# Robot vacuum cleaner with charging dock

**Who needs it**
- Flat dwellers with hard floors and short rugs, who want daily cleaning under beds and sofas.
- The buyer is a brand that sells online. One worn part must not send the whole machine back.

**The product**
- A round, cordless robot vacuum cleaner that finds its way back to its dock.
- 100,000 a year. Retail price about $150, works cost about $50 with the dock.

**Size and mass**
- Runs under furniture 80 mm off the floor. Body at most 360 mm across, bristles not counted.
- Robot and dock together at most 3.5 kg.
- Dock at most 190 x 100 mm on the floor, with its back flat on the wall.

**Performance**
- 14.4 V, 25 W while cleaning, 90 minutes on a charge.
- At least 0.2 m/s. Crosses 8 mm door sills.
- Holds 0.3 litres of dust, emptied without tools.
- Feels furniture at 5 N or less, and stops at stairs.
- Charges when parked up to 5 mm off centre.

**Abuse and care**
- Takes 100 N from a hand in the middle of its top.
- Survives a 0.8 m drop in its carton.
- The owner changes battery, filter and all brushes with one screwdriver at most.

**Must fit**
- Our adapter: 19 V, 0.6 A, 5.5 x 2.1 mm barrel plug. It must charge the robot through the dock or directly.
- IEC 60335-2-2 for the appliance, IEC 62133-2 for the cells.

**The maker**
- A small-appliance moulder with a hand assembly line and no paint shop.
- Workers plug in every lead by hand. A lead in the wrong place must do no damage.

The designer's answer:

## What the brief means in newtons and millimetres

- **Weight:** I budget 3.1 kg for robot and dock, and size the running gear as if the robot weighed all of it, 30 N.
- **Hand on top:** 100 + 30 = 130 N, so at most 65 N on each drive wheel.
- **Sill:** a tyre of 31 mm radius on an 8 mm edge has a lever of √(31² − 23²) = 20.8 mm. With 15.2 N on it, it needs 0.32 N m.
- **Energy:** 25 W for 1.5 h is 37.5 Wh.

## Fitting it under a sofa

Height decides the layout. The roller's tray reaches 41.8 mm above the floor, the air duct over it 57 mm, and the ribbed deck and lid end at 70 mm.

| Choice | Taken | Alternative | Why it loses |
|---|---|---|---|
| Finding its way | Gyroscope and wheel counts, flat lid | Laser scanner in a turret | About 20 mm of turret leaves 60 mm for a body that needs 70, and it strains the $50 |
| Dust bin | Drawer at the rear | Box lifted out of the top | Only 22.7 mm lies between tray and deck. For 0.3 litres, a box between the wheel covers, 203 mm apart, would be 65 mm long and take the place of the duct |
| Roller head | Fixed | Floating by 5 mm | The height would still pass at 75 mm, but it needs a hinge and a flexible air joint |
| Wheel motor | On the arm's pivot | In line with the axle | It would reach in to x = 74 mm, and the roller's tray ends at 80 |

The battery, main board and caster fill the front. The blower stands left of the battery.

## Wheels that follow the floor

Each wheel hangs on an arm that is also its gear case. The arm is 55.3 mm long and swings 23 degrees, so the wheel drops 55.3 × sin 23° = 21.6 mm. A spring pulls 26.2 mm above the pivot with 13.4 N, which presses the tyre down with 13.4 × 26.2 / 55.3 = 6.3 N. I estimate some 10 N of weight on each wheel, so the arm normally rests on its upper stop. At full drop a fin on the arm trips a switch, and the controller knows that the robot has been lifted.

The 3.95 mm steel axle carries the wheel 5.5 mm outside its bush: 65 × 5.5 / 6.05 mm³ = 59 MPa, and soft steel yields at some 200 MPa.

## Motors and gears

Brushed motors serve the cost aim. Only the blower, which the controller holds at 12,000 of its 14,000 rpm, is brushless.

| Axis | Reduction | Speed | Rated / peak torque | Against |
|---|---|---|---|---|
| Drive wheel, 2 W | 55:1, three spur stages | 82 rpm, 0.27 m/s | 0.15 / 0.6 N m | 0.32 N m for a moment on a sill; 0.05 N m on a rug that resists with a tenth of the weight |
| Side brush, 1 W | 41:1, two spur stages | 137 rpm | 0.04 / 0.2 N m | 0.04 N m is 0.5 N at the 75 mm tip; drag to be tested |
| Roller, 6 W | 6.75:1, belt and spur pair | 1,125 rpm | 0.045 / 0.28 N m | 0.045 N m is 2.3 N at the blades; drag to be tested |

A wheel's peak torque gives 19 N at the tread, more than the 15 N that it can carry of the weight, so on most floors the tyre slips first. The belt lets the roller's motor lie against the rounded front of the tray.

## Keeping dirt and air on their path

The roller throws dirt through an 84 x 10 mm port into the bin. Air rises through foam and a pleated filter, runs forward through the duct to the blower, and leaves by slots in the flanks. Foam gaskets 4 mm thick are squeezed by about 30% against the bin. The space below the filter is about 15,500 mm² × 24 mm = 0.37 litres.

## Feeling furniture and stairs

The bumper slides 4 mm on two sleeves. Each side has a sprung lever: 2 N × 19.5 / 34 = 1.15 N at its tip. At full travel the lever presses its switch by 4 × 9 / 34 = 1.1 mm. Infrared sensors look down at the nose, and ahead of and outside each tyre. The side ones lie 27 mm ahead of the axle, which leaves 0.1 s to stop.

## Materials and processes

At 100,000 a year almost everything is moulded in its final colour. One brass pinion serves four motors, and arm cover and bumper lever each fit both sides.

| Pieces | Material | Process | What it asks |
|---|---|---|---|
| Chassis, shells, tray, duct, most of the dock | PC-ABS V0 | Injection moulding | 0.6° draft on deep walls, 1° on short ones; slides for vents and ports |
| Bin, windows, button | PC | Injection moulding | The windows part along their outer face |
| Gears and pulleys | Acetal, PA6 | Injection moulding | Room beside each gate |
| Roller drive case and cover | PA6-GF30 | Injection moulding | Stiff, to hold the belt's centres |
| Motor pinions | Brass | Turned, hobbed | Plain bore |
| Axles, caster stem, knurled pins | Steel, stainless steel | Cold heading | Round steps, rolled knurls; the axle's hexagon is trimmed |
| Tyres | TPE | Moulded over the hub | A rib on the hub to hold them |
| Roller core, blades | PC-ABS V0, TPE | Extruded, cut | One constant section |
| Seals, felt, scraper | Foam, felt, EPDM | Die cutting | Flat shapes |
| Charging pads, dock contacts | Steel, phosphor bronze | Stamped, nickel plated | Constant thickness |

Motors, blower, battery, bushes, belt, filter, switches and plugs are bought.

## Keeping leads in their places

Each unit has its own plug on the main board. There, only leads with the same pin-out share a series and number of ways; rocker and jack plug into a small power board, with a five-way XH and a three-way ZH plug that no other lead has. The blower's and charging pads' plugs each have an empty way, so that neither fits a sensor's or switch's header. Leads run under the deck, with slack at the swinging arms.

## Assembly and care

1. Build the arms, brush drives and roller drive on the bench.
2. Lower them into the chassis, then add blower, duct, boards and bin.
3. Hold the shell above, plug in switch, jack and button, and drive six screws from below.
4. Plug in the bumper and slide it on.
5. Add battery, roller and brushes.

The owner undoes two screws for the battery and one for each side brush. The roller's guard unclips, and the filter lifts out of the bin. A worn wheel or motor comes out only with bumper and shell off; whether the owner may do that, or the machine goes back, is to be settled with the buyer.

## Check against the brief

| Target | Verdict |
|---|---|
| 80 mm furniture, 360 mm across | Met: 70.5 mm with the button at the top of its play, and 323 mm |
| 3.5 kg | Met if the budget of 3.1 kg holds; to be weighed |
| Dock 190 x 100 mm, flat on the wall | Met: 164 x 80.5 mm; its plug stands upright in a niche |
| 14.4 V | Met: four cells in series |
| 25 W | Not shown until measured: the sum passes by only 1.4 W, on estimated currents. With the blower at its full 14,000 rpm and 0.85 A, the motors' running currents would add up to 1.81 A, or 26 W, before the electronics. At 12,000 rpm it needs about 0.85 × (12 / 14)³ = 0.54 A. With 0.96 A for the other motors and 0.14 A for the electronics that makes 1.64 A, or 24 W |
| 90 minutes | Not shown: by the same sum a new battery passes by only 5%, and an aged one misses. The currents are to be measured, and cells of more capacity would give a reserve. 1.64 A × 1.5 h = 2.46 Ah of 2.6 Ah, and the other 0.14 Ah drives it home for 15 minutes at 0.54 A, with blower and brushes off. That takes nearly the whole charge, so the controller lets the pack run down to 12 V, or 3 V a cell; at 3.3 V a cell about a tenth would stay unused. How much of the 2.6 Ah it gives by 12 V is to be measured, and the drive home depends on it. At full blower speed, with 1.95 A, it would stop after 80 minutes at best. The slower blower keeps about (12 / 14)² = 73% of its suction; whether that cleans well enough is to be tested |
| 0.2 m/s | Met: 0.27 m/s |
| 8 mm sills | To be tested. Torque suffices and the caster has sloping skids, but from rest the tyres must grip the edge with a coefficient of 20.8 / 23 = 0.9; if they slip, they need softer TPE or deeper lugs. The bumper's sleeve screws are small ones with their heads sunk 1.85 mm into the sleeves, which end 9.6 mm above the floor and clear the sill by 1.6 mm. The screw heads under the bumper's lower strip hang lowest on it, at 9.2 mm, and clear the sill by 1.2 mm. The side brushes' hubs and the roller's guard hang at about 6 mm, and have to ride over it on their slopes. Larger heads under the sleeves would hang at 7.2 mm and meet the sill first |
| 0.3 litres | To be tested: 0.37 litres lie below the filter, but the port's lower edge is only 10 mm above the bin's floor, so the dust has to pile up past it. Only 0.16 litres lie below that edge; if the dust blocks the port, it must sit higher |
| Emptied without tools | Met; the filter frame has to be lifted out first |
| Bump at 5 N | To be tested: the springs take 2.3 to 3.6 N, the switches add to it |
| Stairs | To be tested. Nothing looks down behind the axle, so it may reverse only over floor that it has just crossed |
| Finds its dock | To be tested: two receivers in the bumper look for two infrared beams from the dock |
| Parked 5 mm off | Met: (22 − 6) / 2 = 8 mm each way |
| 100 N on top | To be tested; the deck also bears on duct and bin |
| Carton drop, both standards | To be tested; the carton is still to be designed |
| Care with one screwdriver | Met: battery door and side brushes have the same 2.2 mm screws |
| Adapter, both ways | Fits both jacks; charging to be tested |
| Swapped leads | To be tested. Rocker and jack have plugs of their own kind: two-way ones would fit the headers of the roller's motor and of the side brushes, and only the leads' short length would keep them apart |
| $50 | Not costed. Served by the flat lid, brushed motors, fixed head and shared pieces |

Two more trade-offs: the fixed head follows uneven floors only by its bending blades and bristles, so its pick-up from short rugs is to be tested, and the exhaust passes between baffles, not in a closed duct, on its way out.

design.py (build123d, millimetres) builds the pieces and their assembly, and ends with product, the parts list, where each made piece names the folder of its shop programs. Its other words: bodies: what moves as one, the first standing still; joins: how the copies of a body hold; joints: a tree, each at 0 in the pose drawn; after: joints that move first; stops: copies that meet at the end of a range; couples: gears, screws, belts and cables; followers: pushed along until they touch; rolls: how it runs on the floor; springs: their two ends; cables: drawn only; order: each copy with the way it comes from, and how far; show: about six seconds of the product at work; along: threaded on before the wire is fixed; limbs: a latch, tab or flap that bends as part of its piece; yearly: how many are made in a year; spec: the ratings, loads, sizes and flows of such a product; drives: what moves each axis. Part 1 of 4:

FILE: design.py
"""Slim round robot vacuum with a rear dust bin, standing on its charging dock. x is its right, y its front."""
import math
from functools import cache

from build123d import *


def polar(r, angle, at=(0, 0)):
    return at[0] + r * math.cos(math.radians(angle)), at[1] + r * math.sin(math.radians(angle))


def pair(*spots):
    """Each spot on the right, then its twin on the left."""
    return [(side * x, y) for x, y in spots for side in SIDES]


def lean(height, angle=None):
    """How far a drafted wall moves over its height."""
    return height * math.tan(math.radians(angle or DEEP))


SIDES = (1, -1)  # right, left
DRAFT, DEEP = 1, 0.6  # draft of short and of deep walls
WALL = 2.5

# Tapping screws: pilot, clearance hole, counterbore, boss
PILOT, CLEAR, SINK, BOSS = 2.3, 3.2, 6.2, 6.5  # ST2.9
SMALL_PILOT, SMALL_CLEAR, SMALL_SINK, SMALL_BOSS = 1.7, 2.5, 4.8, 5  # ST2.2
SINK_DEPTH = 1.3
PIN, PIN_SEAT, PIN_FREE, PIN_GRIP = 2, 2.03, 2.15, 1.96  # pins and their holes
PIVOT_PIN_L, PIVOT_PIN_HEAD = 20, 2.6

# Body
BODY_R, HEIGHT = 160, 70
LID_R, RIM_R, RIM_Z, GROOVE_Z, SKIRT_Z = 137, 144, 68, 63, 18
DECK_R, DECK_Z, DECK_TOP, SPIGOT_D, SPIGOT_H = 134.5, 64.5, HEIGHT - WALL, 9, 0.8  # the deck under the lid
RIB_Z, RIB_T, RIB_PITCH = 62.8, 1.7, 20  # its ribs
CLIP_ANGLES, CLIP_W = range(30, 390, 60), 12  # lid clips
SHELL_END, BUMPER_END, END_SLANT = -3, 10, 25  # y of the two ends at the flank
RIM_EDGE, RIM_ANGLES = (156.7, 17.5), (195, 345)  # widest line of the chassis's rear rim
UNDER_Z, FLOOR_Z, FLOOR_R, LEDGE_Z, LEDGE_R = 10, 13, 145.5, 14, 153  # chassis
BULKHEADS = [(30, 63, 40), (82, 98, 37.5), (117, 150, 40)]  # from and to in degrees, and height
TOWERS, TOWER_Z = pair((58, 103), (148, -13), (104, -92)), 52  # shell screws
BUTTON_Y, RING_SIZE, BUTTON_SIZE, BUTTON_TRAVEL = 94, (44, 20), (36, 12), 0.3
BUTTON_SCREWS, BUTTON_BOARD_Z, BUTTON_PLAY = [(0, BUTTON_Y - 30), (0, BUTTON_Y + 30)], 59.9, 0.3
BUTTON_FLANGE = 1.4  # its edge carries the gate, and stays clear of the shell
VENT_ANGLE, VENT_SLOT, VENT_PITCH, VENT_ROWS = -31.5, (9.8, 1.6), 11.4, [(34.5, 4), (40.5, 5), (46.5, 4)]  # height, count
PANEL_ANGLE, SWITCH_Z, SWITCH_R, JACK_Z, JACK_R = -10.7, 31.5, 155.5, 54, 156.2
SWITCH_RECESS, JACK_RECESS = (13.5, 22.5), (15.5, 17.5)

# Bumper
BUMPER_Z, STRIP_Z, BUMPER_TRAVEL, END_ROUND = 13, 11, 4, (149.5, 22, 7.2)
WINDOW_ANGLE, WINDOW_Z, RUBBER_ANGLE = 17, (27, 47), 9.5
STRIP_SCREWS = [polar(155, a) for a in (16, 78, 102, 164)]
NOSE_NOTCH, FLANK_NOTCH = (8, 16), (12, 20)  # room for their bosses as the bumper slides back or swings aside
SENSOR_SCREWS, SENSOR_Z, SENSOR_ANGLE = [polar(154, a) for a in (42, 99, 138)], 48.9, 32
RECEIVER, RECEIVER_HOOD, HOOD_PEGS = (3.8, 149.8), (9.2, 146.8, 156.8, 9), pair((8.4, 153))  # half width, back, front, height
BUMPER_PLUG, BUMPER_PLUG_R, SIDE_PLUG_L = 77, 154.6, 8.2
TONGUE, SLEEVE_SINK = (55, 123), 1.85  # sleeve of the right tongue, and how deep its screw's head is sunk
LEVER, LEVER_Z, LEVER_T, LEVER_TIP_X, LEVER_NOSE_X, LEVER_SPRING_X = (28, 138), 22, 3.5, 62, 37, 47.5
LEVER_NOSE_R = 1.7  # at rest the nose touches its switch's plunger
PUSH_SPRING_D, PUSH_SPRING_L = 6.5, 12.5
SWITCH_PITCH, SWITCH_PLUNGER, PLUNGER_OUT = 6.5, 3, 1.6  # Omron D2F pattern: hole pitch, plunger off centre
SWITCH_PEG, SWITCH_PILOT, SWITCH_BOSS = 1.95, 1.55, 4.6  # each microswitch sits on a peg and a screw

# Wheel modules
AXLE_Y, WHEEL_R, WHEEL_W, HUB_R, TREAD_LUGS = -8, 31, 15, 27, 20
WHEEL_STAGES = [(0.5, 10, 48), (0.6, 15, 51), (0.6, 16, 54)]  # module, pinion, wheel
GEAR_X = [sum(m * (a + b) / 2 for m, a, b in WHEEL_STAGES[:k]) for k in range(4)]
ARM_L, ARM_X, ARM_DEPTH, ARM_COVER_T, ARM_R, ARM_DROP = GEAR_X[3], 121, 12, 3, (16.5, 19.3), 23
PIVOT_Y, PIVOT_D, JOURNAL_D = AXLE_Y + ARM_L, 8, 28
ARM_SCREWS = [(-10.5, 0), (20.5, 14.3), (20.5, -14.3)]
LAYER_A, LAYER_B = (2.3, 7.3), (7.6, 11.6)
FIN_T, EYE_R, EYE_AT = 2.5, 3.2, (3.5, 26)
AXLE_D, AXLE_HEX, AXLE_KNURL, BUSH_D = 3.95, 5.5, 3.6, 6
GATE_GROOVE, GATE_ROOM, AXLE_HUB_D = (9, 4), 0.6, 9.4  # the gears bear close to their pins and on the bush
HOOD_X, HOOD_Y, HOOD_Z = (101.5, 112.6, 139.3), (-44, 31.2, 67), WHEEL_R + ARM_R[1]
HOOD_SCREWS, ANCHOR_Y = [(108, -47), (128, -47), (117, 70)], -39.8
SPRING_X, SPRING_D = ARM_X + ARM_DEPTH - FIN_T / 2, 6.5
EYE_Y, EYE_Z = polar(EYE_AT[0], 180 - ARM_DROP / 2, polar(EYE_AT[1], 90 - ARM_DROP / 2, (PIVOT_Y, WHEEL_R)))
SPRING_L = round(EYE_Y - ANCHOR_Y - 2 * EYE_R, 1)
TYRE_WINDOW = (HOOD_X[0] + 2.6, ARM_X - 0.3, AXLE_Y - 26, AXLE_Y + 26.5)
LIFT_SWITCH = (121.5, 35.2)
SHIFT, BACKLASH = 0.35, 0.1  # profile shift of the pinions; backlash of each gear in modules
PINION_L, PINION_BORE = 4.8, 2

# Side brushes
BRUSH, BRUSH_REACH, BRUSH_ANGLE, BRUSH_ARMS = (96, 82), 75, 32, 3
BRUSH_STAGE, BRUSH_CASE_ANGLE, BRUSH_CASE_R, BRUSH_CASE_Z = (0.5, 10, 64), 165, 18.7, (21.7, 32)
BRUSH_CD = BRUSH_STAGE[0] * (BRUSH_STAGE[1] + BRUSH_STAGE[2]) / 2
BRUSH_EARS = [(BRUSH_CD / 2, 19.5), (BRUSH_CD / 2, -19.5)]
BRUSH_PIN_Z, BRUSH_PIN_L, BRUSH_SEAT_Z = 21, 12, 22.2  # the pin lies in a blind seat at each end
MIDDLE_HUB_H = 0.2  # leaves room for the middle gear's gate under the case's roof
BRUSH_WEB_T = 1.2  # the brush gear's web runs clear under the motor's pinion when the tufts lift it
BRUSH_BASE_Z, BRUSH_BUSH, BRUSH_BUSH_Z, BRUSH_BOSS, DISH_R = 20, (11, 8, 8), 16, 14, 17
HUB_Z, HUB_HEX_Z, HUB_SEAT_Z, HUB_RIM, HUB_REACH = 13.4, 9.3, 7.9, 9, 14
TUFT_Z, TUFT_DIP, TUFT_ROOT, TUFT_D = 12.1, 15, 7, 3.4
TUFT_BEND = [(30, 4.4, 4.2, 2.8), (45, 1.8, 5.1, 2.2), (60, 1, 6, 1.9), (BRUSH_REACH, 0.9, 7, 1.7)]  # radius, height, width and thickness along a tuft

# Roller and its drive
ROLLER, ROLLER_R, CORE_R, CORE_L, CORE_BORE = (-22, 19), 20, 11, 146, 8.5  # blades and bristles reach 1 below the floor, and bend on it
CAP_R = CORE_R - 1  # the end caps run clear above the guard
TRAY_X, TRAY_Y, TRAY_Z, GUARD_Z = 79.7, (-45.5, 1.5), 41.8, (6, 8)
MOUTH, GUARD_RAMP = (74.5, 17.5), (7, 14.5, UNDER_Z - 0.2)  # half the opening; the ramp's foot, its nose and the height of that
SCRAPER_SEAT, SCRAPER_DIP, SCRAPER_W, SCRAPER_T = (-40, 8.1), 30, 15, 1
TRAY_SCREWS = [(30, 5), (-30, 5), (-84, -40), (85, -41.5)]
GUARD_CLIPS = [(50, 1), (-50, 1), (62, -1), (-62, -1)]  # x, and front or rear
DRIVE_X, DRIVE_DEPTH, ROLLER_STAGE, PULLEYS, BELT_CD = 80, 16, (0.6, 12, 36), (16, 36), 27.25
ROLLER_BUSH, DOG, DOG_SOCKET, IDLER_BOSS, IDLER_PIN = (15, 12, 4), 6.85, 7, 5.6, (-1.5, 20)  # the pin's foot and length
IDLER_ANGLE, BELT_ANGLE = 55, 12
IDLER = polar(ROLLER_STAGE[0] * (ROLLER_STAGE[1] + ROLLER_STAGE[2]) / 2, IDLER_ANGLE, ROLLER)
ROLLER_MOTOR = polar(BELT_CD, BELT_ANGLE, IDLER)
PULLEY_R = [teeth / math.pi - 0.254 for teeth in PULLEYS]  # 2GT: 2 mm pitch
DRIVE_SCREWS = [(-20, 45), (5, 20.3), (ROLLER_MOTOR[0] + 10.7, ROLLER_MOTOR[1])]

# Air path
PORT_Y, PORT_W, PORT_H, DIRT_Z, CLEAN_Z, GASKET_W, GASKET_T = -48.25, 84, 10, 31, 49, 3.6, 4
DIRT_Y = PORT_Y - 0.1  # the bin's front wall leans away below
FAN, FAN_R, FAN_Z, FAN_INLET = (-44, 39), 33.5, (24, 40), 26
FAN_EARS, SPACER_L = [polar(39, a) for a in (50, 230)], 5.5
DUCT_Z, DUCT_SCREWS = (42, 54.5, 57), pair((52, -31))

# Bin
BIN_X, BIN_Y, BIN_Z, BIN_LID_Z, BIN_RIM_Z, BIN_WALL = 87.3, -51, 54, 60.5, 62.8, 2.8
LATCH_X, LATCH_Z, LATCH_TRAVEL, RECESS_X, RECESS_Y, SHELF_Z = 14, (36, 47), 3.5, 16.5, -148.2, 32.5
LATCH_POST, GRIP_X, GRIP_Z = (0, -154.2), 30, (19.3, 25.5)
RIM_NOTCHES, TRIM_X, TRIM_Z = [(20, 41), (51, 60)], (19, 85), (43.5, 53.5)
HINGE_Y, HINGE_Z, HINGE_R, HINGE_X, EAR_W = -48.2, 58, 2.5, 68, 8
LID_UNDER, LID_SKIRT, SEAL_T, SEAL_SQUEEZE = BIN_LID_Z - 1.8, 1.2, 2, 0.6
HOOK_Y, HOOK_Z, LATCH_SLOT = -152.8, 64.3, 2.9
CATCH_Y, CATCH_W, CATCH_Z, CATCH_SLIT, CATCH_WINDOW, BARB_Z, BARB_X = -112, 12, 44.5, 1.4, (7, 3.5), 47, BIN_X - 0.5  # the lid's two catches
FRAME_Z, FRAME_LEDGE, FILTER_SIZE, FILTER_Y = 41, 1.2, (110, 52, 10), -96
FILTER_Z, FRAME_INSET, FRAME_SQUEEZE = FRAME_Z + 2 + SEAL_T - SEAL_SQUEEZE, 2.3, 0.7
BAY_X, BAY_Y, BAY_Z, BIN_SENSOR = 88, -112, 58, (-95, -72, 34)
BIN_LEAD_IN = (4, 1)  # length and height of the ramps on the lid's front edge and on the bay's floor

# Underside and electrics
CASTER, CASTER_TRAIL, CASTER_R, CASTER_TOP, STEM_D = (0, 112), 6, 10, 26.5, 4
FORK_RIM_Z, SKID_Z = 11.8, 3.5
PAD, PAD_SIZE, PAD_T, TAB_W = (35, 129), (22, 18), 0.4, 5
DROP_PLACES = [(0, 140, 0), (146, 19, -90), (-146, 19, -90)]  # x, y, angle: ahead of the caster, and ahead of and outside each tyre
DROP_SIZE, DROP_TAB, DROP_SEAT_Z, DROP_Z = (18, 9), 13.5, LEDGE_Z + 1.5, 24.5
BATTERY, BATTERY_SIZE, DOOR_T = (29.2, 50.7), (70, 37, 37), 1.6
DOOR_SCREWS, DOOR_EAR, DOOR_SINK = [(BATTERY[0] + side * 42.7, BATTERY[1]) for side in SIDES], 12, 1.7
SOCKET, SOCKET_SIZE, BLADE_PITCH, CONTACT_BLOCK = (14, BATTERY[1]), (13, 6), 4, (20, 12, 6)
BOARD_T, MAIN_Z, MAIN_SCREWS = 1.6, 42, pair((48, 88), (33, 111))
MAIN_OUTLINE = [(66, 73), (66, 95), (52, 95), (52, 120), (42, 130)]
POWER, POWER_Z, POWER_SIZE, POWER_PITCH = (113, -68), 22, (32, 24), 24
WIRE_PITCH, DROP_WIRES, ENCODER_WIRES = 3, 0, 10.2  # where leads are soldered in
BUTTON_WIRES, RELIEF_L = (-6.5, 4.5), 3.5
POWER_WIRES, DOCK_PADS = (-6, 8.5), [(-14, -11), (39, -11)]
POWER_PLUGS = {"rocker": ("XH", 5, 7.05, 8.2, 0), "jack": ("ZH", 3, 8.3, -7.5, 0)}  # on the power board; no other lead shares their series and number of ways
JST = {  # pitch, end wall, depth, height of the header and with its plug
    "ZH": (1.5, 1.5, (-2.2, 1.3), 4.5, 5.6), "PH": (2, 1.95, (-2.8, 1.7), 6, 7.6), "XH": (2.5, 2.45, (-3.4, 2.35), 7, 9.8)}
PLUGS = {  # on the main board: series, ways, x, y, angle; only leads with the same pin-out share a series and a number of ways
    "power": ("XH", 4, 32.4, 77, 0), "roller": ("XH", 2, 21.2, 77, 0), "battery": ("XH", 3, 11.2, 77, 0),
    "right wheel": ("PH", 6, 55.5, 77, 0), "left wheel": ("PH", 6, -55.5, 77, 0), "right lift": ("PH", 2, 43, 77, 0), "left lift": ("PH", 2, -43, 77, 0),
    "button": ("ZH", 4, -47.5, 98.5, 90), "fan": ("PH", 5, -20, 77, 0), "bin": ("PH", 4, -33, 77, 0),
    "right brush": ("ZH", 2, 61.5, 88, 90), "left brush": ("ZH", 2, -61.5, 88, 90), "right drop": ("PH", 4, 47.5, 112, 90), "left drop": ("PH", 4, -47.5, 112, 90),
    "right bump": ("PH", 2, 35, 125.5, 0), "left bump": ("PH", 2, -35, 125.5, 0), "pads": ("PH", 3, -26, 125.5, 0), "front drop": ("PH", 4, -14, 125.5, 0), "bumper": ("PH", 10, 17, 125.5, 0)}

# Dock, about the middle of its back
DOCK = (6, 204)
DOCK_X, DOCK_DEPTH, DOCK_H, DOCK_CORNER, PLINTH_Z = 82, 40, 80, 38, 13
DOCK_WINDOW_Z, DOCK_WINDOW_Y, CAP_RIM, CAP_T, DOCK_GROOVE, DOCK_LAMP = (25, 64), -9, 3.5, 1.5, (49, 64), (57, -19.5)
DOCK_SEAM = (-0.8, DOCK_WINDOW_Z[0] - 0.9, DOCK_WINDOW_Z[0] - 0.4)  # its rear end, lower and upper edge
RAMP_Y, RAMP_Z, DOCK_FOOT_T, DOCK_BOTTOM_Z, DOCK_WALL = -80.5, 6.8, 2, 3.5, 2.8
DOCK_POSTS, DOCK_BOARD_Z, DOCK_BEAM = pair((28, -14)), 42, (2.9, -9)
NICHE, NICHE_WALL = (DOCK_GROOVE[0] - 1, DOCK_GROOVE[1] + 1, -13), 1.8  # takes the adapter's plug, upright under the cord's groove
DOCK_JACK = (sum(DOCK_GROOVE) / 2, NICHE[2] / 2, 24)
CONTACT_SCREWS, DOCK_SCREWS, DOCK_FEET = pair((PAD[0], -29)), pair((66, -10)), pair((52, -12), (66, -66))
DOCK_SCREW_Z = DOCK_FOOT_T + 0.6  # the heads are sunk, so that the dock stands on its feet
CONTACT_T, CONTACT_W, CONTACT_ROOT, CONTACT_RISE, CONTACT_BEND = 0.3, 6, -50, 16, 0.6


# Sketches and features that the pieces share

def discs(d, *spots):
    with BuildSketch() as s:
        with Locations(*(spots or [(0, 0)])):
            Circle(d / 2)
    return s.sketch


def ring(outer, inner, at=(0, 0)):
    return discs(outer, at) - discs(inner, at)


def outline(points, r=0):
    with BuildSketch() as s:
        Polygon(*points, align=None)
        if r:
            fillet(s.vertices(), r)
    return s.sketch


def rect(x0, x1, y0, y1, r=0):
    (x0, x1), (y0, y1) = sorted((x0, x1)), sorted((y0, y1))
    return outline([(x0, y0), (x1, y0), (x1, y1), (x0, y1)], r)


def plate(w, h, at=(0, 0), r=0):
    return rect(at[0] - w / 2, at[0] + w / 2, at[1] - h / 2, at[1] + h / 2, r)


def pill(length, width, at=(0, 0), angle=0):
    with BuildSketch() as s:
        with Locations(at):
            SlotOverall(length, width, rotation=angle)
    return s.sketch


def hexagon(across):
    with BuildSketch() as s:
        RegularPolygon(across / 2, 6, major_radius=False)
    return s.sketch


def hull(*circles):
    """The band round circles (x, y, r) that are listed anticlockwise."""
    turns = [math.degrees(math.atan2(b[1] - a[1], b[0] - a[0]) - math.acos((a[2] - b[2]) / math.dist(a[:2], b[:2])))
             for a, b in zip(circles, circles[1:] + circles[:1])]
    with BuildSketch() as s:
        with BuildLine():
            for k, (a, b) in enumerate(zip(circles, circles[1:] + circles[:1])):
                sweep_angle = (turns[k] - turns[k - 1]) % 360
                ThreePointArc(*(polar(a[2], turns[k - 1] + sweep_angle * f, a) for f in (0, 0.5, 1)))
                Line(polar(a[2], turns[k], a), polar(b[2], turns[k], b))
        make_face()
    return s.sketch


def sector(r0, r1, a0, a1):
    with BuildSketch() as s:
        with BuildLine():
            for r in (r0, r1):
                ThreePointArc(polar(r, a0), polar(r, (a0 + a1) / 2), polar(r, a1))
            for a in (a0, a1):
                Line(polar(r0, a), polar(r1, a))
        make_face()
    return s.sketch


def both(*sketches):
    """The sketches and their mirror images on the left."""
    return [twin for s in sketches for twin in (s, s.mirror(Plane.YZ))]


def gear_outline(module, teeth, shift, turn=0):
    """Involute teeth, 20 degrees; one tooth points along turn."""
    pressure = math.radians(20)
    pitch = module * teeth / 2
    base, root, tip = pitch * math.cos(pressure), pitch + module * (shift - 1.25), pitch + module * (shift + 1)
    involute = lambda a: math.tan(a) - a
    half = lambda r: math.degrees((math.pi / 2 + 2 * shift * math.tan(pressure) - BACKLASH) / teeth + involute(pressure) - involute(math.acos(min(base / r, 1))))
    start = max(base, root)
    with BuildSketch() as tooth:
        with BuildLine():
            for side in SIDES:
                ThreePointArc(*(polar(r, side * half(r)) for r in (start, start + 0.45 * (tip - start), tip)))
            Line(polar(tip, -half(tip)), polar(tip, half(tip)))
            Polyline(polar(start, -half(start)), polar(root - 0.3, -half(start)), polar(root - 0.3, half(start)), polar(start, half(start)))
        make_face()
    with BuildSketch() as s:
        Circle(root)
        with PolarLocations(0, teeth, start_angle=turn):
            add(tooth.sketch)
    return s.sketch


def pulley_outline(teeth, r):
    """2GT grooves: 0.78 deep, R0.58 at the bottom, flared to a rounded mouth."""
    with BuildSketch() as s:
        Circle(r)
        with PolarLocations(r, teeth):
            add(hull((-0.2, 0, 0.58), (0.9, 0, 0.85)), mode=Mode.SUBTRACT)
        fillet([v for v in s.vertices() if abs(math.hypot(v.X, v.Y) - r) < 1e-4], 0.15)
    return s.sketch


def radial(angle):
    """A sketch plane whose normal points outward at this angle, with its y upward."""
    return Plane((0, 0, 0), x_dir=(*polar(1, angle + 90), 0), z_dir=(*polar(1, angle), 0))


def prism(sketches, z0, z1, taper=DRAFT, on=Plane.XY):
    """The sketches extruded from z0 to z1, narrowing by the draft on the way."""
    solids = []
    for face in (f for s in (sketches if isinstance(sketches, list) else [sketches]) for f in s.faces()):
        with BuildPart() as tool:
            extrude(Pos(0, 0, z0) * face, amount=abs(z1 - z0), dir=(0, 0, z1 - z0))
            if taper:
                draft([f for f in tool.faces() if abs(f.normal_at().Z) < 1e-6], Plane((0, 0, z0), z_dir=(0, 0, z1 - z0)), taper)
        solids.append(on.location * tool.part.solid())
    return solids


def pad(sketches, z0, z1, taper=DRAFT, on=Plane.XY):
    add(prism(sketches, z0, z1, taper, on))


def pocket(sketches, z0, z1, taper=DRAFT, on=Plane.XY):
    add(prism(sketches, z0, z1, taper, on), mode=Mode.SUBTRACT)


def bore(d, spots, z0, z1, lead=0, on=Plane.XY):
    """Holes from their mouth at z0 to z1, with a lead-in chamfer. The pilots for ST2.2 and ST2.9 have draft."""
    way, draft_r = math.copysign(1, z1 - z0), lean(abs(z1 - z0) / 2) if d in (PILOT, SMALL_PILOT) else 0
    r = d / 2 + draft_r
    mouth = [(r + lead, z0), (r, z0 + way * lead)] if lead else [(r, z0)]
    tool = turned([(0, z0), *mouth, (d / 2 - draft_r, z1), (0, z1)])
    add([on.location * Pos(*spot) * tool for spot in spots], mode=Mode.SUBTRACT)


def turned(points, a0=0, a1=360):
    """The profile (r, z, and a corner radius if it has one) revolved about z."""
    with BuildPart() as tool:
        with BuildSketch(Plane.XZ.rotated((0, 0, a0))) as s:
            Polygon(*(p[:2] for p in points), align=None)
            for r, z, *corner in points:
                if corner:
                    fillet(s.vertices().sort_by_distance((r, z, 0))[0], corner[0])
        revolve(axis=Axis.Z, revolution_arc=a1 - a0)
    return tool.part.solid()


def spin(points, a0=0, a1=360, mode=Mode.ADD):
    add(turned(points, a0, a1), mode=mode)


ORIGIN = [(0, 0)]
PANEL = radial(PANEL_ANGLE)
DRIVE = Plane((DRIVE_X, 0, 0), x_dir=(0, 1, 0), z_dir=(1, 0, 0))
ALONG_X = Plane((0, 0, 0), x_dir=(0, 1, 0), z_dir=(1, 0, 0))  # sketches in y and z
REARWARD = Plane.XZ  # sketches in x and z; its normal points to the rear


def end_y(y, x):
    """The slanting end of shell or bumper that meets the flank at y."""
    return y + (BODY_R - x) * math.tan(math.radians(END_SLANT))


def behind(y, reach=175):
    """All that lies behind the two slanting ends."""
    return outline([(reach, end_y(y, reach)), (130, end_y(y, 130)), (-130, end_y(y, 130)), (-reach, end_y(y, reach)), (-reach, -reach), (reach, -reach)])


def drop_place(x, y, angle):
    return Pos(x, y) * Rot(0, 0, angle)


def brush_place(side):
    return Pos(side * BRUSH[0], BRUSH[1]) * Rot(0, 0, 90 + side * (BRUSH_CASE_ANGLE - 90))


def placed(place, spots):
    return [tuple((place * Pos(*spot)).position)[:2] for spot in spots]


BRUSH_SCREWS = [spot for side in SIDES for spot in placed(brush_place(side), BRUSH_EARS)]
DROP_SCREWS = [placed(drop_place(*p), [(DROP_TAB, 0)])[0] for p in DROP_PLACES]
POWER_SCREWS = [(POWER[0] + side * POWER_PITCH / 2, POWER[1]) for side in SIDES]
LEVER_BACK = LEVER[1] - 2.5
BUMP_SWITCH = (LEVER_NOSE_X - SWITCH_PLUNGER, LEVER_BACK - 8.3)
BUMP_SCREW, BUMP_PEG, LIFT_SCREW, LIFT_PEG = ((x + side * SWITCH_PITCH / 2, y) for x, y in (BUMP_SWITCH, LIFT_SWITCH) for side in (-1, 1))
PAD_SLOTS = pair(*((PAD[0], PAD[1] + side * (PAD_SIZE[1] / 2 - 0.6)) for side in SIDES))


# Outer shells

def vent_slots(side):
    """The slots of one flank. They lie along the switch panel's axis, as the mould's slides do"""
    slide, middle, slots = PANEL_ANGLE + 90 - 90 * side, 90 + side * (VENT_ANGLE - 90), []
    for z, count in VENT_ROWS:
        for k in range(count):
            depth, across = polar(BODY_R, middle - slide + math.degrees((k - (count - 1) / 2) * VENT_PITCH / BODY_R))
            slots += prism(pill(VENT_SLOT[0] * depth / BODY_R, VENT_SLOT[1] + 0.1, (across, z)), depth + 5, depth - 12, DEEP, radial(slide))
    return slots


def switch_hole():
    return plate(8.7, 13.2, (0, SWITCH_Z))  # KCD11 rocker cut-out


@cache
def make_top_shell():
    ceiling, groove_under = RIM_Z - WALL, GROOVE_Z - 2
    with BuildPart() as p:
        spin([(0, DECK_TOP), (DECK_R - 0.05, DECK_TOP), (DECK_R, GROOVE_Z), (RIM_R, GROOVE_Z), (RIM_R + 0.1, RIM_Z, 0.6), (BODY_R - 0.55, RIM_Z, 1.2), (BODY_R, SKIRT_Z),
              (BODY_R - 3, SKIRT_Z), (BODY_R - 3.55, ceiling), (RIM_R + 2.6, ceiling), (RIM_R + WALL, groove_under), (DECK_R - 2.5, groove_under), (DECK_R - 2.6, DECK_Z), (0, DECK_Z)])
        pad(discs(SPIGOT_D), DECK_TOP, DECK_TOP + SPIGOT_H, 5)  # centres the lid
        # Walls close the two ends; ahead of them only a ledge is left under the bumper
        pad(both(outline([(150.4, end_y(SHELL_END - 2.4, 150.4)), (158.6, end_y(SHELL_END - 2.4, 158.6)), (158.6, 12), (150.4, 12)])), ceiling, SKIRT_Z, DEEP)
        pocket(plate(340, 340) - behind(SHELL_END) - discs(2 * RIM_R - 1), RIM_Z, SKIRT_Z - 1, DEEP)
        pad([sector(RIM_R - 2, RIM_R + 2.4, 0, 180), *both(sector(RIM_R - 2, RIM_R + 6, 0, 22) - behind(SHELL_END + 0.3))], groove_under, GROOVE_Z, 0)
        # Mouth of the bin bay, and the catch for its latch
        pocket(rect(-BAY_X - 0.2, BAY_X + 0.2, -170, -120) - discs(300), SKIRT_Z - 1, BIN_RIM_Z + 0.4, DEEP)
        pad(rect(-12, 12, HOOK_Y - 2.4, HOOK_Y - 0.15), ceiling, BIN_RIM_Z - 0.3, 0)
        # Switch recess and jack recess in the right flank
        pad(Rot(0, 0, PANEL_ANGLE) * rect(153.3, 158.4, -10, 10), ceiling, SKIRT_Z, DEEP)
        pocket(plate(*SWITCH_RECESS, (0, SWITCH_Z), 0.6), BODY_R + 1, SWITCH_R, on=PANEL)
        pocket(plate(*JACK_RECESS, (0, JACK_Z), 0.6), BODY_R + 1, JACK_R, on=PANEL)
        pocket([switch_hole(), discs(8, (0, JACK_Z))], 157, 152, 0, PANEL)
        add(vent_slots(1), mode=Mode.SUBTRACT)
        add(vent_slots(-1), mode=Mode.SUBTRACT)  # left vent
        # Barbs for the lid, each over a window
        for angle in CLIP_ANGLES:
            half = math.degrees(CLIP_W / 2 / DECK_R)
            pocket(sector(DECK_R - 0.05, DECK_R + 1.2, angle - half - 0.2, angle + half + 0.2), 64.8, groove_under - 1, 0)
            spin([(DECK_R - 0.5, 64.8), (DECK_R + 0.65, 64.8), (DECK_R + 0.65, 65.2), (DECK_R - 0.5, DECK_TOP)], angle - half, angle + half)
        # Seat of the light ring
        pocket(pill(RING_SIZE[0] + 4, RING_SIZE[1] + 4, (0, BUTTON_Y), 90), DECK_TOP, DECK_TOP - 1.5, 0)
        pocket(pill(BUTTON_SIZE[0] + 4, BUTTON_SIZE[1] + 4, (0, BUTTON_Y), 90), DECK_TOP, DECK_Z, 0)
        # Ribs under the deck, and walls down to the wheel covers that shut the tyres' dirt out of the body
        x0, x1, y0, y1 = TYRE_WINDOW
        wells, well_rooms = (both(rect(x0 - more, x1 + more, y0 - more, y1 + more, more + 0.5)) for more in (2.8, 0.6))
        places = [(k + 0.5) * RIB_PITCH for k in range(-6, 6)]
        grid = Sketch() + [plate(RIB_T, 2 * DECK_R, (x, 0)) for x in places] + [plate(2 * DECK_R, RIB_T, (0, y)) for y in places]
        pad((grid & discs(2 * DECK_R - 3)) - [plate(RIB_PITCH - RIB_T, 70, (0, BUTTON_Y)), *well_rooms], DECK_Z, RIB_Z, 0)
        pad([well - room for well, room in zip(wells, well_rooms)], DECK_Z, HOOD_Z + 2.2, DEEP)
        # Bosses, and ribs that hold down the duct and the bin sensor
        pad(discs(BOSS, *TOWERS[:2]), DECK_Z, TOWER_Z)
        pad(discs(BOSS, *TOWERS[2:4]), ceiling, TOWER_Z)
        pad(discs(BOSS, *TOWERS[4:]), groove_under, TOWER_Z)
        bore(PILOT, TOWERS[:4], TOWER_Z, RIB_Z, 0.4)
        bore(PILOT, TOWERS[4:], TOWER_Z, groove_under, 0.4)
        pad(discs(SMALL_BOSS, *BUTTON_SCREWS), DECK_Z, BUTTON_BOARD_Z + BOARD_T)
        bore(SMALL_PILOT, BUTTON_SCREWS, BUTTON_BOARD_Z + BOARD_T, DECK_TOP, 0.3)
        pad(plate(14, 1.5, FAN), DECK_Z, DUCT_Z[2])
        pad(plate(6, 2.6, (BIN_SENSOR[0] - 1, BIN_SENSOR[1])), DECK_Z, BIN_SENSOR[2] + DROP_SIZE[1] / 2 + 0.1, DEEP)
        pad(both(rect(19, 21, -122, -30), rect(59, 61, -110, -40)), DECK_Z, BIN_LID_Z + 0.2, DEEP)  # guide the bin
        pad(both(rect(BAY_X + 0.4, BAY_X + 2.6, -96, BIN_Y + 2)), DECK_Z, BAY_Z + 0.2, DEEP)  # close the bay at its sides
    return p.part


@cache
def make_lid():
    edge = GROOVE_Z + 0.2
    with BuildPart() as p:
        spin([(0, HEIGHT), (LID_R - 0.1, HEIGHT, 1.2), (LID_R, edge), (DECK_R + 0.7, edge), (DECK_R + 0.25, edge + 0.9), (DECK_R + 0.25, edge + 1.4),
              (DECK_R + 0.75, edge + 1.65), (DECK_R + 0.7, DECK_TOP), (0, DECK_TOP)])  # the bead snaps under the shell's barbs
        pocket(pill(RING_SIZE[0] + 0.4, RING_SIZE[1] + 0.4, (0, BUTTON_Y), 90), HEIGHT, DECK_TOP, DEEP)
        bore(SPIGOT_D + 0.3, ORIGIN, DECK_TOP, DECK_TOP + SPIGOT_H + 0.1)
    return p.part


@cache
def make_light_ring():
    with BuildPart() as p:
        pad(pill(RING_SIZE[0] + 3.6, RING_SIZE[1] + 3.6, angle=90), 0, 1.5, 0)
        pad(pill(*RING_SIZE, angle=90), 1.5, WALL + 1.6)
        chamfer(p.edges().group_by(Axis.Z)[-1], 0.4)
        pocket(pill(BUTTON_SIZE[0] + 0.4, BUTTON_SIZE[1] + 0.4, angle=90), 0, WALL + 1.6, DEEP)
    return p.part


@cache
def make_button():
    with BuildPart() as p:
        pad(pill(BUTTON_SIZE[0] + 2 * BUTTON_FLANGE, BUTTON_SIZE[1] + 2 * BUTTON_FLANGE, angle=90), -1.2 - BUTTON_PLAY, -BUTTON_PLAY, 0)
        pad(pill(*BUTTON_SIZE, angle=90), -BUTTON_PLAY, WALL + 1.7)
        fillet(p.edges().group_by(Axis.Z)[-1], 0.5)
        pocket(pill(BUTTON_SIZE[0] - 2.8, BUTTON_SIZE[1] - 2.8, angle=90), -1.2 - BUTTON_PLAY, WALL + 0.2)
        pad(discs(2.6), WALL + 0.2, -1.4)  # stem on the tact switch
    return p.part


@cache
def make_jack_cover():
    with BuildPart() as p:
        pad(plate(JACK_RECESS[0] - 0.5, JACK_RECESS[1] - 0.5, r=0.6), 0, 1.5, 0)
        pad(ring(5.8, 2.8), 0, -3, 0)  # plugs into the jack
    return p.part


def window_band(play):
    """The bumper's window, widening outward."""
    low, high = WINDOW_Z[0] + play, WINDOW_Z[1] - play
    with BuildPart() as band:
        spin([(BODY_R - 4, low + 0.3), (BODY_R + 1, low - 0.1), (BODY_R + 1, high + 0.1), (BODY_R - 4, high - 0.3)], WINDOW_ANGLE + play / 3, 180 - WINDOW_ANGLE - play / 3)
        fillet([e for e in band.edges().filter_by(GeomType.LINE) if 4.5 < e.length < 5.5], 5)
    return band.part


@cache
def make_bumper():
    with BuildPart() as p:
        spin([(RIM_R + 0.2, RIM_Z, 0.8), (BODY_R, RIM_Z, 1.2), (BODY_R, BUMPER_Z), (BODY_R - 2.25, BUMPER_Z), (BODY_R - 2.85, RIM_Z - 3.3), (RIM_R + 0.1, RIM_Z - 3)], 0, 180)
        pocket(behind(BUMPER_END), BUMPER_Z, RIM_Z, DEEP)
        x, y, r = END_ROUND
        pocket(both(outline([(x, y), (138, y - 1.7), (138, 14), (x - 3.5, 14)]) - discs(2 * r, (x, y))), 60, RIM_Z + 1, 0)  # rounds the top flange's inner corners
        spin([(BODY_R - 1, 61.5), (BODY_R + 1.5, 62.2, 0.6), (BODY_R + 1.5, 65.3, 0.6), (BODY_R - 1, 66)], RUBBER_ANGLE, 180 - RUBBER_ANGLE)  # upper rubbing rib
        add(window_band(0), mode=Mode.SUBTRACT)
        # Bosses for the lower strip and the sensor board
        pad([hull((*s, 2.6), (s[0] * 1.012, s[1] * 1.012, 2.6)) for s in STRIP_SCREWS], BUMPER_Z, BUMPER_Z + 7.5)
        bore(SMALL_PILOT, STRIP_SCREWS, BUMPER_Z, BUMPER_Z + 6, 0.3)
        pad([hull((*s, 2.4), (s[0] * 1.02, s[1] * 1.02, 2.4)) for s in SENSOR_SCREWS], RIM_Z - 2.5, SENSOR_Z)
        bore(SMALL_PILOT, SENSOR_SCREWS, SENSOR_Z, 63, 0.3)
    return p.part


@cache
def make_bumper_window():
    with BuildPart() as p:
        add(window_band(0.1))
        add(prism(ring(2 * BODY_R - 0.4, 2 * BODY_R - 4.4), 20, 50, 0), mode=Mode.INTERSECT)
    return p.part


@cache
def make_rubber_strip():
    with BuildPart() as p:
        spin([(BODY_R, BUMPER_Z), (BODY_R + 2.8, BUMPER_Z + 0.3, 1.2), (BODY_R + 2.8, BUMPER_Z + 5.7, 1.2), (BODY_R, BUMPER_Z + 6)], RUBBER_ANGLE, 180 - RUBBER_ANGLE)
    return p.part


@cache
def make_lower_strip():
    x, y = TONGUE
    with BuildPart() as p:
        pad(sector(152.3, BODY_R, 0, 180) - behind(BUMPER_END), STRIP_Z, BUMPER_Z, 0)
        pad(both(hull((x, y, 6), (x, 140, 6))), STRIP_Z, BUMPER_Z, 0)  # slotted tongues
        pad(both(rect(x - 6, x + 6, 140, 146.8)), STRIP_Z, BUMPER_Z, 0)
        pocket(both(pill(6.8 + BUMPER_TRAVEL - 0.8, 6.8, (x, y + BUMPER_TRAVEL / 2), 90)), STRIP_Z, BUMPER_Z, 0)
        bore(SMALL_CLEAR, STRIP_SCREWS, STRIP_Z, BUMPER_Z)
    return p.part


@cache
def make_sleeve():  # the screw's head is sunk in it, so that a sill passes below both
    with BuildPart() as p:
        spin([(2.3, 0), (5.5, 0), (6.3, 0.5), (6.3, 1.2), (3, 1.2), (3, 3.3), (2.7, 3.6), (SMALL_CLEAR / 2, 3.6), (SMALL_CLEAR / 2, SLEEVE_SINK), (2.25, SLEEVE_SINK)])
    return p.part


def receiver_rooms():
    """A chamber and a slit for each of the two receivers: both see the dock only when it lies dead ahead."""
    half, back, front, height = RECEIVER_HOOD
    return prism(both(rect(0.7, half - 1.6, back + 1.1, front - 1.2, 0.3) + rect(RECEIVER[0] - 0.5, RECEIVER[0] + 3, front - 2, front + 1)), 0, 1.2 - height)


@cache
def make_receiver_hood():  # about the bumper board's face
    half, back, front, height = RECEIVER_HOOD
    with BuildPart() as p:
        pad(rect(-half, half, back, front, 0.8), 0, -height)
        add(receiver_rooms(), mode=Mode.SUBTRACT)
        pad(discs(1.5, *HOOD_PEGS), 0, BOARD_T, 0)
    return p.part


LEVER_TIP = (LEVER_TIP_X, math.sqrt((BODY_R - 2.25 - (LEVER_Z + LEVER_T - BUMPER_Z) * 0.6 / 52 - 3) ** 2 - LEVER_TIP_X ** 2))


@cache
def make_lever():  # the right one, about its pivot; turned over it serves on the left
    tip, back = (LEVER_TIP[0] - LEVER[0], LEVER_TIP[1] - LEVER[1]), LEVER_BACK - LEVER[1]
    seat = LEVER_SPRING_X - LEVER[0]
    with BuildPart() as p:
        with BuildSketch() as s:
            Circle(4.2)
            Polygon((0, back), (seat + 5, back), (tip[0], tip[1] - 2), (tip[0], tip[1] + 2), (seat + 4, -back), (0, -back), align=None)
            with Locations(tip):
                Circle(3)
            with Locations((LEVER_NOSE_X - LEVER[0], back)):
                Circle(LEVER_NOSE_R)
            with Locations((seat, back)):
                Rectangle(3, 5)
            Circle(2.35, mode=Mode.SUBTRACT)
        for way in SIDES:
            extrude(s.sketch, amount=way * LEVER_T / 2)
    return p.part


# Chassis

def battery_pocket(more=0):
    return plate(BATTERY_SIZE[0] + 1.6 + 2 * more, BATTERY_SIZE[1] + 1.6 + 2 * more, BATTERY, 1 + more)


def door_outline(more=0):
    return battery_pocket(1 + more) + pill(DOOR_SCREWS[0][0] - DOOR_SCREWS[1][0] + DOOR_EAR + 2 * more, DOOR_EAR + 2 * more, BATTERY)


def tongue_recess(more=0):
    return both(hull((*TONGUE, 6.8 + more), (TONGUE[0], TONGUE[1] - BUMPER_TRAVEL, 6.8 + more)) + plate(13.6 + 2 * more, 17, (TONGUE[0], TONGUE[1] + 8.5)))


BATTERY_TOP = UNDER_Z + DOOR_T + BATTERY_SIZE[2]
SOCKET_Z = BATTERY_TOP + CONTACT_BLOCK[2] + 0.2
WELL_Z = CASTER_TOP + 1.5

@cache
def make_chassis():
    base, ledge_top = FLOOR_Z - 0.5, LEDGE_Z + WALL
    wheel_x, outer_x = HOOD_X[0] + 2.1, HOOD_X[2] - 2.2
    housings = [drop_place(*place) * plate(DROP_SIZE[0] + 3.6, DROP_SIZE[1] + 3.6, r=1.5) & discs(2 * LEDGE_R) for place in DROP_PLACES]
    with BuildPart() as p:
        spin([(0, UNDER_Z), (FLOOR_R, UNDER_Z), (FLOOR_R + 2.5, LEDGE_Z), (LEDGE_R, LEDGE_Z), (LEDGE_R, ledge_top), (FLOOR_R + 1, ledge_top), (FLOOR_R - 1.5, FLOOR_Z), (0, FLOOR_Z)])
        spin([(LEDGE_R - 2, ledge_top), (LEDGE_R, ledge_top), (LEDGE_R - 0.05, 19), (LEDGE_R - 1.95, 19)], 30, 150)
        spin([(LEDGE_R - 1, LEDGE_Z), (LEDGE_R, LEDGE_Z), RIM_EDGE, (156.55, 33), (154.6, 33), (154.4, 19), (LEDGE_R - 1, ledge_top)], *RIM_ANGLES)
        for start, end, top in BULKHEADS:  # close the body behind the bumper
            pad(sector(149.4, 152.4, start, end), ledge_top - 0.5, top, DEEP)
        # Bin bay: side walls, stops, a front wall round the ports, and a notch with two slotted posts for the bin sensor
        pad(both(outline([(BAY_X, -127), (BAY_X + WALL, -127), (BAY_X + WALL, BIN_Y + 2), (81, BIN_Y + 2), (81, BIN_Y - lean(BIN_Z - base)), (BAY_X, BIN_Y - lean(BIN_Z - base))])), base, BAY_Z, DEEP)
        pad(both(rect(PORT_W / 2 + 5.5, 83, BIN_Y - 0.3, BIN_Y + 2)), base, BIN_Z - 0.5, DEEP)
        pad(rect(-50, 50, BIN_Y - 0.3, BIN_Y + 2), base, DIRT_Z - 10, DEEP)
        x, y, z = BIN_SENSOR
        pocket(rect(-92, -86, y - 8, y + 8), BAY_Z + 0.1, z - 5)
        ends = (y - DROP_SIZE[0] / 2, y + DROP_TAB + 4)
        pad([rect(x - 4, -BAY_X - 1, end - 1.9, end + 1.9) for end in ends], base, z + 5, DEEP)
        pocket(rect(x - BOARD_T - 0.15, x + 0.15, ends[0] - 0.2, ends[1] + 0.2), z + 5, z - DROP_SIZE[1] / 2, DEEP)
        # Lower halves of the arms' pivots
        pad(both(rect(outer_x, HOOD_X[2], PIVOT_Y - 6, PIVOT_Y + 6), rect(HOOD_X[1], HOOD_X[1] + 2.2, PIVOT_Y - 15.9, PIVOT_Y + 15.9)), base, WHEEL_R, DEEP)
        for side in SIDES:
            bore(PIVOT_D + 0.3, [(PIVOT_Y, WHEEL_R)], side * 136, side * 141, on=ALONG_X)
            bore(JOURNAL_D + 0.3, [(PIVOT_Y, WHEEL_R)], side * 111, side * 116, on=ALONG_X)
        # Caster well, battery pocket with its turret, and the humps over the bumper's tongues and the side brushes' hubs
        pad(discs(44, CASTER), base, WELL_Z + 2.2)
        pad(discs(9, CASTER), WELL_Z, WELL_Z + 8)
        pad(battery_pocket(2.6), base, BATTERY_TOP + 2.7, DEEP)
        pad(plate(CONTACT_BLOCK[0] + 5, CONTACT_BLOCK[1] + 5, SOCKET, 2), BATTERY_TOP + 2, SOCKET_Z + WALL)
        pad(door_outline(1.6) & plate(120, DOOR_EAR + 6, BATTERY), base, 15.4, 0)
        pad(discs(2 * DISH_R + 3, *pair(BRUSH)), base, HUB_Z + 3, 15)
        pad(discs(BRUSH_BOSS + 4.4, *pair(BRUSH)), HUB_Z + 2, BRUSH_BASE_Z)
        pad(tongue_recess(2), base, BUMPER_Z + 2.4, 0)
        # Towers and posts
        pad(discs(10.6, *TOWERS), base, TOWER_Z + 1.5, DEEP)
        pad(discs(7.2, *MAIN_SCREWS), base, MAIN_Z, DEEP)
        pad(discs(BOSS, *POWER_SCREWS), base, POWER_Z)
        pad(discs(BOSS, *[(FAN[0] + u, FAN[1] + v) for u, v in FAN_EARS]), base, FAN_Z[0] - 2)
        pad(discs(BOSS, *pair(TONGUE)), BUMPER_Z + 0.2, 21)
        pad(discs(SMALL_BOSS, *DOOR_SCREWS), base, 21)
        pad(discs(7.8, *BRUSH_SCREWS), base, BRUSH_BASE_Z)
        pad(discs(SMALL_BOSS, *DROP_SCREWS), base, DROP_Z)
        pad(housings, base, LEDGE_Z, 0)
        # Lever pivots, spring seats and switch posts
        pad(discs(6.6, *pair(LEVER)), base, LEVER_Z)
        pad(discs(4.5, *pair(LEVER)), LEVER_Z, LEVER_Z + LEVER_T + 0.2, 0)
        seat_y, spring_z = LEVER_BACK - PUSH_SPRING_L, LEVER_Z + LEVER_T / 2
        pad(both(rect(LEVER_SPRING_X - 5.3, LEVER_SPRING_X + 5.3, seat_y - 2, seat_y + 0.12)), base, spring_z + 4, DEEP)
        pad(both(rect(LEVER_SPRING_X - 0.8, LEVER_SPRING_X + 0.8, seat_y - 1, seat_y + 4)), base, spring_z - PUSH_SPRING_D / 2)
        pad(both(rect(LEVER_SPRING_X - 5.3, LEVER_SPRING_X - 3.4, seat_y - 1, seat_y + 2)), base, spring_z + 2, DEEP)
        pad([discs(3.8, *pair(BUMP_PEG)), discs(SWITCH_BOSS, *pair(BUMP_SCREW))], base, spring_z - 2.9)
        pad(discs(SWITCH_PEG, *pair(BUMP_PEG)), spring_z - 2.9, spring_z + 2, 0)
        bore(SWITCH_PILOT, pair(BUMP_SCREW), spring_z - 2.9, spring_z - 8.5, 0.3)
        # Stiffening ribs
        pad(both(rect(90, 141, -55.5, -53.5), rect(90, 131, -84, -82), rect(103, 105, -115, -83)), base, 28)
        pad(both(rect(20, 56, 102, 104), rect(47, 49, 88, 104), rect(12, 48, 87, 89), rect(11, 13, 76, 94)), base, MAIN_Z - 3, DEEP)
        pad([rect(-12, 12, 76, 78), rect(-6, 70, 27.6, 29.6) - battery_pocket(1), rect(-2, 70, 13, 15), rect(-2, 0, 2.5, 30), rect(68, 70, 13, 30),
             rect(-100, -98, 20, 30), rect(-100, -60, 3, 5)], base, 22)
        pad(rect(-100.2, -97.8, -48, 26), base, 40, DEEP)
        # Baffles ahead of the blower's outlet, beside the wheel covers and behind the vents lead the exhaust to the vents
        pad([rect(65.5, 100.5, 28.8, 31.6), rect(-100.5, -78.5, 28.8, 31.6), *both(rect(HOOD_X[2] + 0.4, 150, -5, -2.2))], base, HOOD_Z + 2, DEEP)
        pad(both(rect(BAY_X + 1, 115, -105.4, -102.6)), base, BAY_Z, DEEP)
        # The sloping underside of the rim trims what stands on it
        spin([(FLOOR_R, UNDER_Z), (FLOOR_R + 2.5, LEDGE_Z), (LEDGE_R, LEDGE_Z), RIM_EDGE, (165, RIM_EDGE[1]), (165, UNDER_Z)], mode=Mode.SUBTRACT)
        pad(housings, LEDGE_Z, DROP_Z - 1)
        # Rooms that open downward
        pocket(discs(39.6, CASTER), UNDER_Z, WELL_Z)
        bore(STEM_D + 0.15, [CASTER], WELL_Z, WELL_Z + 8, 0.4)
        pocket(battery_pocket(), UNDER_Z, BATTERY_TOP + 0.2, DEEP)
        pocket(door_outline(0.2), UNDER_Z, UNDER_Z + DOOR_T, 0)
        bore(7.4, DOOR_SCREWS, UNDER_Z + DOOR_T, UNDER_Z + DOOR_T + DOOR_SINK)
        pocket(plate(CONTACT_BLOCK[0] + 0.8, CONTACT_BLOCK[1] + 0.8, SOCKET, 0.5), BATTERY_TOP, SOCKET_Z)
        pocket(plate(SOCKET_SIZE[0] + 3.4, SOCKET_SIZE[1] + 2.4, SOCKET), SOCKET_Z, SOCKET_Z + 1, 0)
        pocket(plate(SOCKET_SIZE[0] + 0.2, SOCKET_SIZE[1] + 0.2, SOCKET), SOCKET_Z, SOCKET_Z + 3, 0)
        pocket(discs(2 * DISH_R, *pair(BRUSH)), UNDER_Z, HUB_Z + 0.8, 15)
        pocket(tongue_recess(), UNDER_Z, BUMPER_Z + 0.2, 3)
        pocket(discs(7.2, *TOWERS), UNDER_Z, TOWER_Z - WALL, DEEP)
        bore(CLEAR, TOWERS, TOWER_Z - WALL, TOWER_Z)
        bore(BOSS, TOWERS, TOWER_Z + 1.5, TOWER_Z, 0.5)
        pocket(discs(4, *MAIN_SCREWS), UNDER_Z, MAIN_Z - 11, DEEP)
        # Openings for bin, wheels, roller tray, brushes, drop sensors, pad tabs and the bumper's bosses
        pocket(rect(-BAY_X, BAY_X, -170, BAY_Y), 34, UNDER_Z, DEEP)
        run, rise = BIN_LEAD_IN
        pocket(outline([(BAY_Y + run, FLOOR_Z), (BAY_Y - run, FLOOR_Z), (BAY_Y - run, FLOOR_Z - 2 * rise)]), -BAY_X, BAY_X, 0, ALONG_X)
        pocket(both(outline([(wheel_x, -41.8), (outer_x - 0.1, -41.8), (outer_x - 0.1, 58), (ARM_X - 0.7, 58), (ARM_X - 0.7, 29), (wheel_x, 29)])), 18, UNDER_Z, DEEP)
        pocket([rect(-TRAY_X - 0.2, TRAY_X + 0.2, TRAY_Y[0] - 0.2, TRAY_Y[1] + 0.2), rect(-90.2, -70, ROLLER[0] - 9.5, ROLLER[0] + 9.5), rect(70, 98.6, -35.6, -2),
                *(plate(11, 8, (x, TRAY_Y[way > 0])) for x, way in GUARD_CLIPS)], FLOOR_Z, UNDER_Z, 0)
        pocket(discs(BRUSH_BOSS + 0.4, *pair(BRUSH)), BRUSH_BASE_Z, HUB_Z)
        pocket([drop_place(*place) * plate(DROP_SIZE[0] + 0.4, DROP_SIZE[1] + 0.4) for place in DROP_PLACES], DROP_Z, DROP_SEAT_Z)
        pocket([drop_place(*place) * plate(DROP_SIZE[0] - 2.6, DROP_SIZE[1] - 2.6) for place in DROP_PLACES], DROP_SEAT_Z, UNDER_Z)
        pocket([plate(TAB_W + 0.3, 1.2, slot) for slot in PAD_SLOTS], FLOOR_Z, UNDER_Z, 0)
        pocket([plate(*(FLANK_NOTCH if abs(x) > 100 else NOSE_NOTCH), (x, y + 0.5), 2) for x, y in STRIP_SCREWS], 20, LEDGE_Z - 1)
        # The side drop sensors' housings are open at the corner that the bumper swings past
        x, y, _ = DROP_PLACES[1]
        pocket(both(rect(x + 3, BODY_R, y - 2, y + DROP_SIZE[0] / 2 + 3)), DROP_Z, DROP_SEAT_Z)
        # Screw holes
        bore(PILOT, MAIN_SCREWS, MAIN_Z, MAIN_Z - 9.5, 0.4)
        bore(PILOT, POWER_SCREWS, POWER_Z, FLOOR_Z, 0.4)
        bore(PILOT, [(FAN[0] + u, FAN[1] + v) for u, v in FAN_EARS], FAN_Z[0] - 2, FLOOR_Z, 0.4)
        bore(SMALL_PILOT, pair(TONGUE), BUMPER_Z + 0.2, 19.8, 0.3)
        bore(SMALL_PILOT, DOOR_SCREWS, UNDER_Z + DOOR_T + DOOR_SINK, 19.5, 0.3)
        bore(SMALL_PILOT, DROP_SCREWS, DROP_Z, DROP_Z - 7, 0.3)
        bore(SMALL_PILOT, pair(LEVER), LEVER_Z + LEVER_T + 0.2, LEDGE_Z)
        bore(CLEAR, TRAY_SCREWS + pair(*HOOD_SCREWS), UNDER_Z, FLOOR_Z)
        bore(SINK, TRAY_SCREWS + pair(*HOOD_SCREWS), UNDER_Z, UNDER_Z + SINK_DEPTH)
        bore(SMALL_CLEAR, BRUSH_SCREWS, BRUSH_BASE_Z - 1.7, BRUSH_BASE_Z)
        pocket(discs(SMALL_SINK + 0.2, *BRUSH_SCREWS), UNDER_Z, BRUSH_BASE_Z - 1.7)
    return p.part


@cache
def make_battery_door():
    with BuildPart() as p:
        pad(door_outline(), UNDER_Z, UNDER_Z + DOOR_T, 0)
        pad(discs(7, *DOOR_SCREWS), UNDER_Z + DOOR_T, UNDER_Z + DOOR_T + DOOR_SINK, 0)
        bore(SMALL_SINK - 0.2, DOOR_SCREWS, UNDER_Z, UNDER_Z + DOOR_SINK)
        bore(SMALL_CLEAR, DOOR_SCREWS, UNDER_Z, UNDER_Z + DOOR_T + DOOR_SINK)
    return p.part


TAB_Y, TAB_RISE, TAB_FOLD = PAD_SIZE[1] / 2 - 0.6, FLOOR_Z - UNDER_Z + PAD_T, 3


def pad_shape(points):
    with BuildPart() as p:
        pad(bent_strip(points, PAD_T, PAD_T), -TAB_W / 2, TAB_W / 2, 0, ALONG_X)
        pad(plate(PAD_SIZE[0], 2 * TAB_Y - 3 * PAD_T, r=2), -PAD_T, 0, 0)
    return p.part


@cache
def make_charging_pad():
    """Its two tabs pass through the floor and are folded down on it."""
    half = [(TAB_Y, -PAD_T / 2), (TAB_Y, TAB_RISE - PAD_T / 2), (TAB_Y - TAB_FOLD, TAB_RISE - PAD_T / 2)]
    return pad_shape([(-y, z) for y, z in reversed(half)] + half)


def bent_strip(points, thickness, radius):
    """A strip seen from its edge: the points of its middle line, and the inner radius of its bends."""
    ways = [math.atan2(b[1] - a[1], b[0] - a[0]) for a, b in zip(points, points[1:])]
    ways = [ways[0], *ways, ways[-1]]
    sides = {side: [] for side in SIDES}
    for point, before, after in zip(points, ways, ways[1:]):
        turn = (after - before + math.pi) % math.tau - math.pi
        for side in SIDES:
            corner = polar(side * thickness / 2 / math.cos(turn / 2), math.degrees(before + turn / 2) + 90, point)
            sides[side].append((corner, turn and radius + (0 if turn * side > 0 else thickness)))
    corners = sides[1] + sides[-1][::-1]
    with BuildSketch() as s:
        Polygon(*(corner for corner, _ in corners), align=None)
        for corner, r in corners:
            if r:
                fillet(s.vertices().sort_by_distance((*corner, 0))[0], r)
    return s.sketch


@cache
def make_drop_case():
    """Two open shafts, so that the emitter's light reaches the receiver only by way of the floor."""
    with BuildPart() as p:
        pad(plate(*DROP_SIZE, r=0.6), 0, DROP_SEAT_Z - DROP_Z)
        pocket(both(rect(0.7, DROP_SIZE[0] / 2 - 1.2, 1.2 - DROP_SIZE[1] / 2, DROP_SIZE[1] / 2 - 1.2, 0.5)), 0, DROP_SEAT_Z - DROP_Z)
    return p.part


# Caster, about its swivel on the floor

@cache
def make_caster_fork():
    """The cup stays inside the chassis. Its two cheeks are skids, which lift the nose onto a sill that the roller is too small for."""
    roof = CASTER_TOP - 2
    skid = outline([(16, CASTER_TOP), (-16, CASTER_TOP), (-16, FORK_RIM_Z + 0.3), (-10, SKID_Z), (0, SKID_Z), (16, FORK_RIM_Z + 0.3)])
    with BuildPart() as p:
        pad(both(rect(7.3, 10, -15.5, 15.5) & discs(35.6)), roof, SKID_Z, DEEP)
        add(prism(skid, -12, 12, 0, ALONG_X), mode=Mode.INTERSECT)
        spin([(0, CASTER_TOP), (18.4, CASTER_TOP, 3), (18.7, FORK_RIM_Z), (17.1, FORK_RIM_Z), (16.8, roof, 1.5), (0, roof)])
        pad(discs(7.6), roof, 20.6)
        bore(STEM_D - 0.1, ORIGIN, CASTER_TOP, 20.6, 0.3)
        bore(PIN_GRIP, [(-CASTER_TRAIL, CASTER_R)], -12, 12, on=ALONG_X)
    return p.part


@cache
def make_caster_roller():
    with BuildPart() as p:
        with BuildSketch(Plane.XZ):
            with BuildLine():
                ThreePointArc((8, -6.5), (CASTER_R, 0), (8, 6.5))
                for way in SIDES:
                    Polyline([(r, way * z) for r, z in [(8, 6.5), (6.4, 6.5), (6.2, 1), (3, 1), (2.8, 7), (PIN_FREE / 2, 7), (PIN_FREE / 2, 0)]])
            make_face()
        revolve(axis=Axis.Z)
    return p.part


STEM_PROFILE = [(0, -5.5), (1.7, -5.5), (STEM_D / 2, -5), (STEM_D / 2, 0), (3.25, 0), (3.25, 1.5), (STEM_D / 2, 1.5), (STEM_D / 2, 11.3), (1.7, 11.8), (0, 11.8)]
STEM_GROOVE = (9.65, 10.3)  # for a DIN 6799 3.2 clip


@cache
def make_caster_stem():
    with BuildPart() as p:
        spin(STEM_PROFILE)
        pocket(ring(6, 3.2), *STEM_GROOVE, 0)
    return p.part


PIVOT_PIN_PROFILE = [(0, -PIVOT_PIN_L), (0.8, -PIVOT_PIN_L), (PIN / 2, 0.4 - PIVOT_PIN_L), (PIN / 2, 0), (PIVOT_PIN_HEAD / 2, 0), (PIVOT_PIN_HEAD / 2, 0.8), (0, 0.8)]


@cache
def make_pivot_pin():
    """Knurled under its head. One carries the caster's roller, two the bin's lid."""
    with BuildPart() as p:
        spin(PIVOT_PIN_PROFILE)
    return p.part


# Wheel arm: x runs from the pivot to the axle, z outboard from the case's inner face

def arm_outline(less=0):
    return hull((0, 0, ARM_R[0] - less), (ARM_L, 0, ARM_R[1] - less))


def arm_place(side):
    return Plane((side * ARM_X, PIVOT_Y, WHEEL_R), x_dir=(0, -1, 0), z_dir=(side, 0, 0)).location
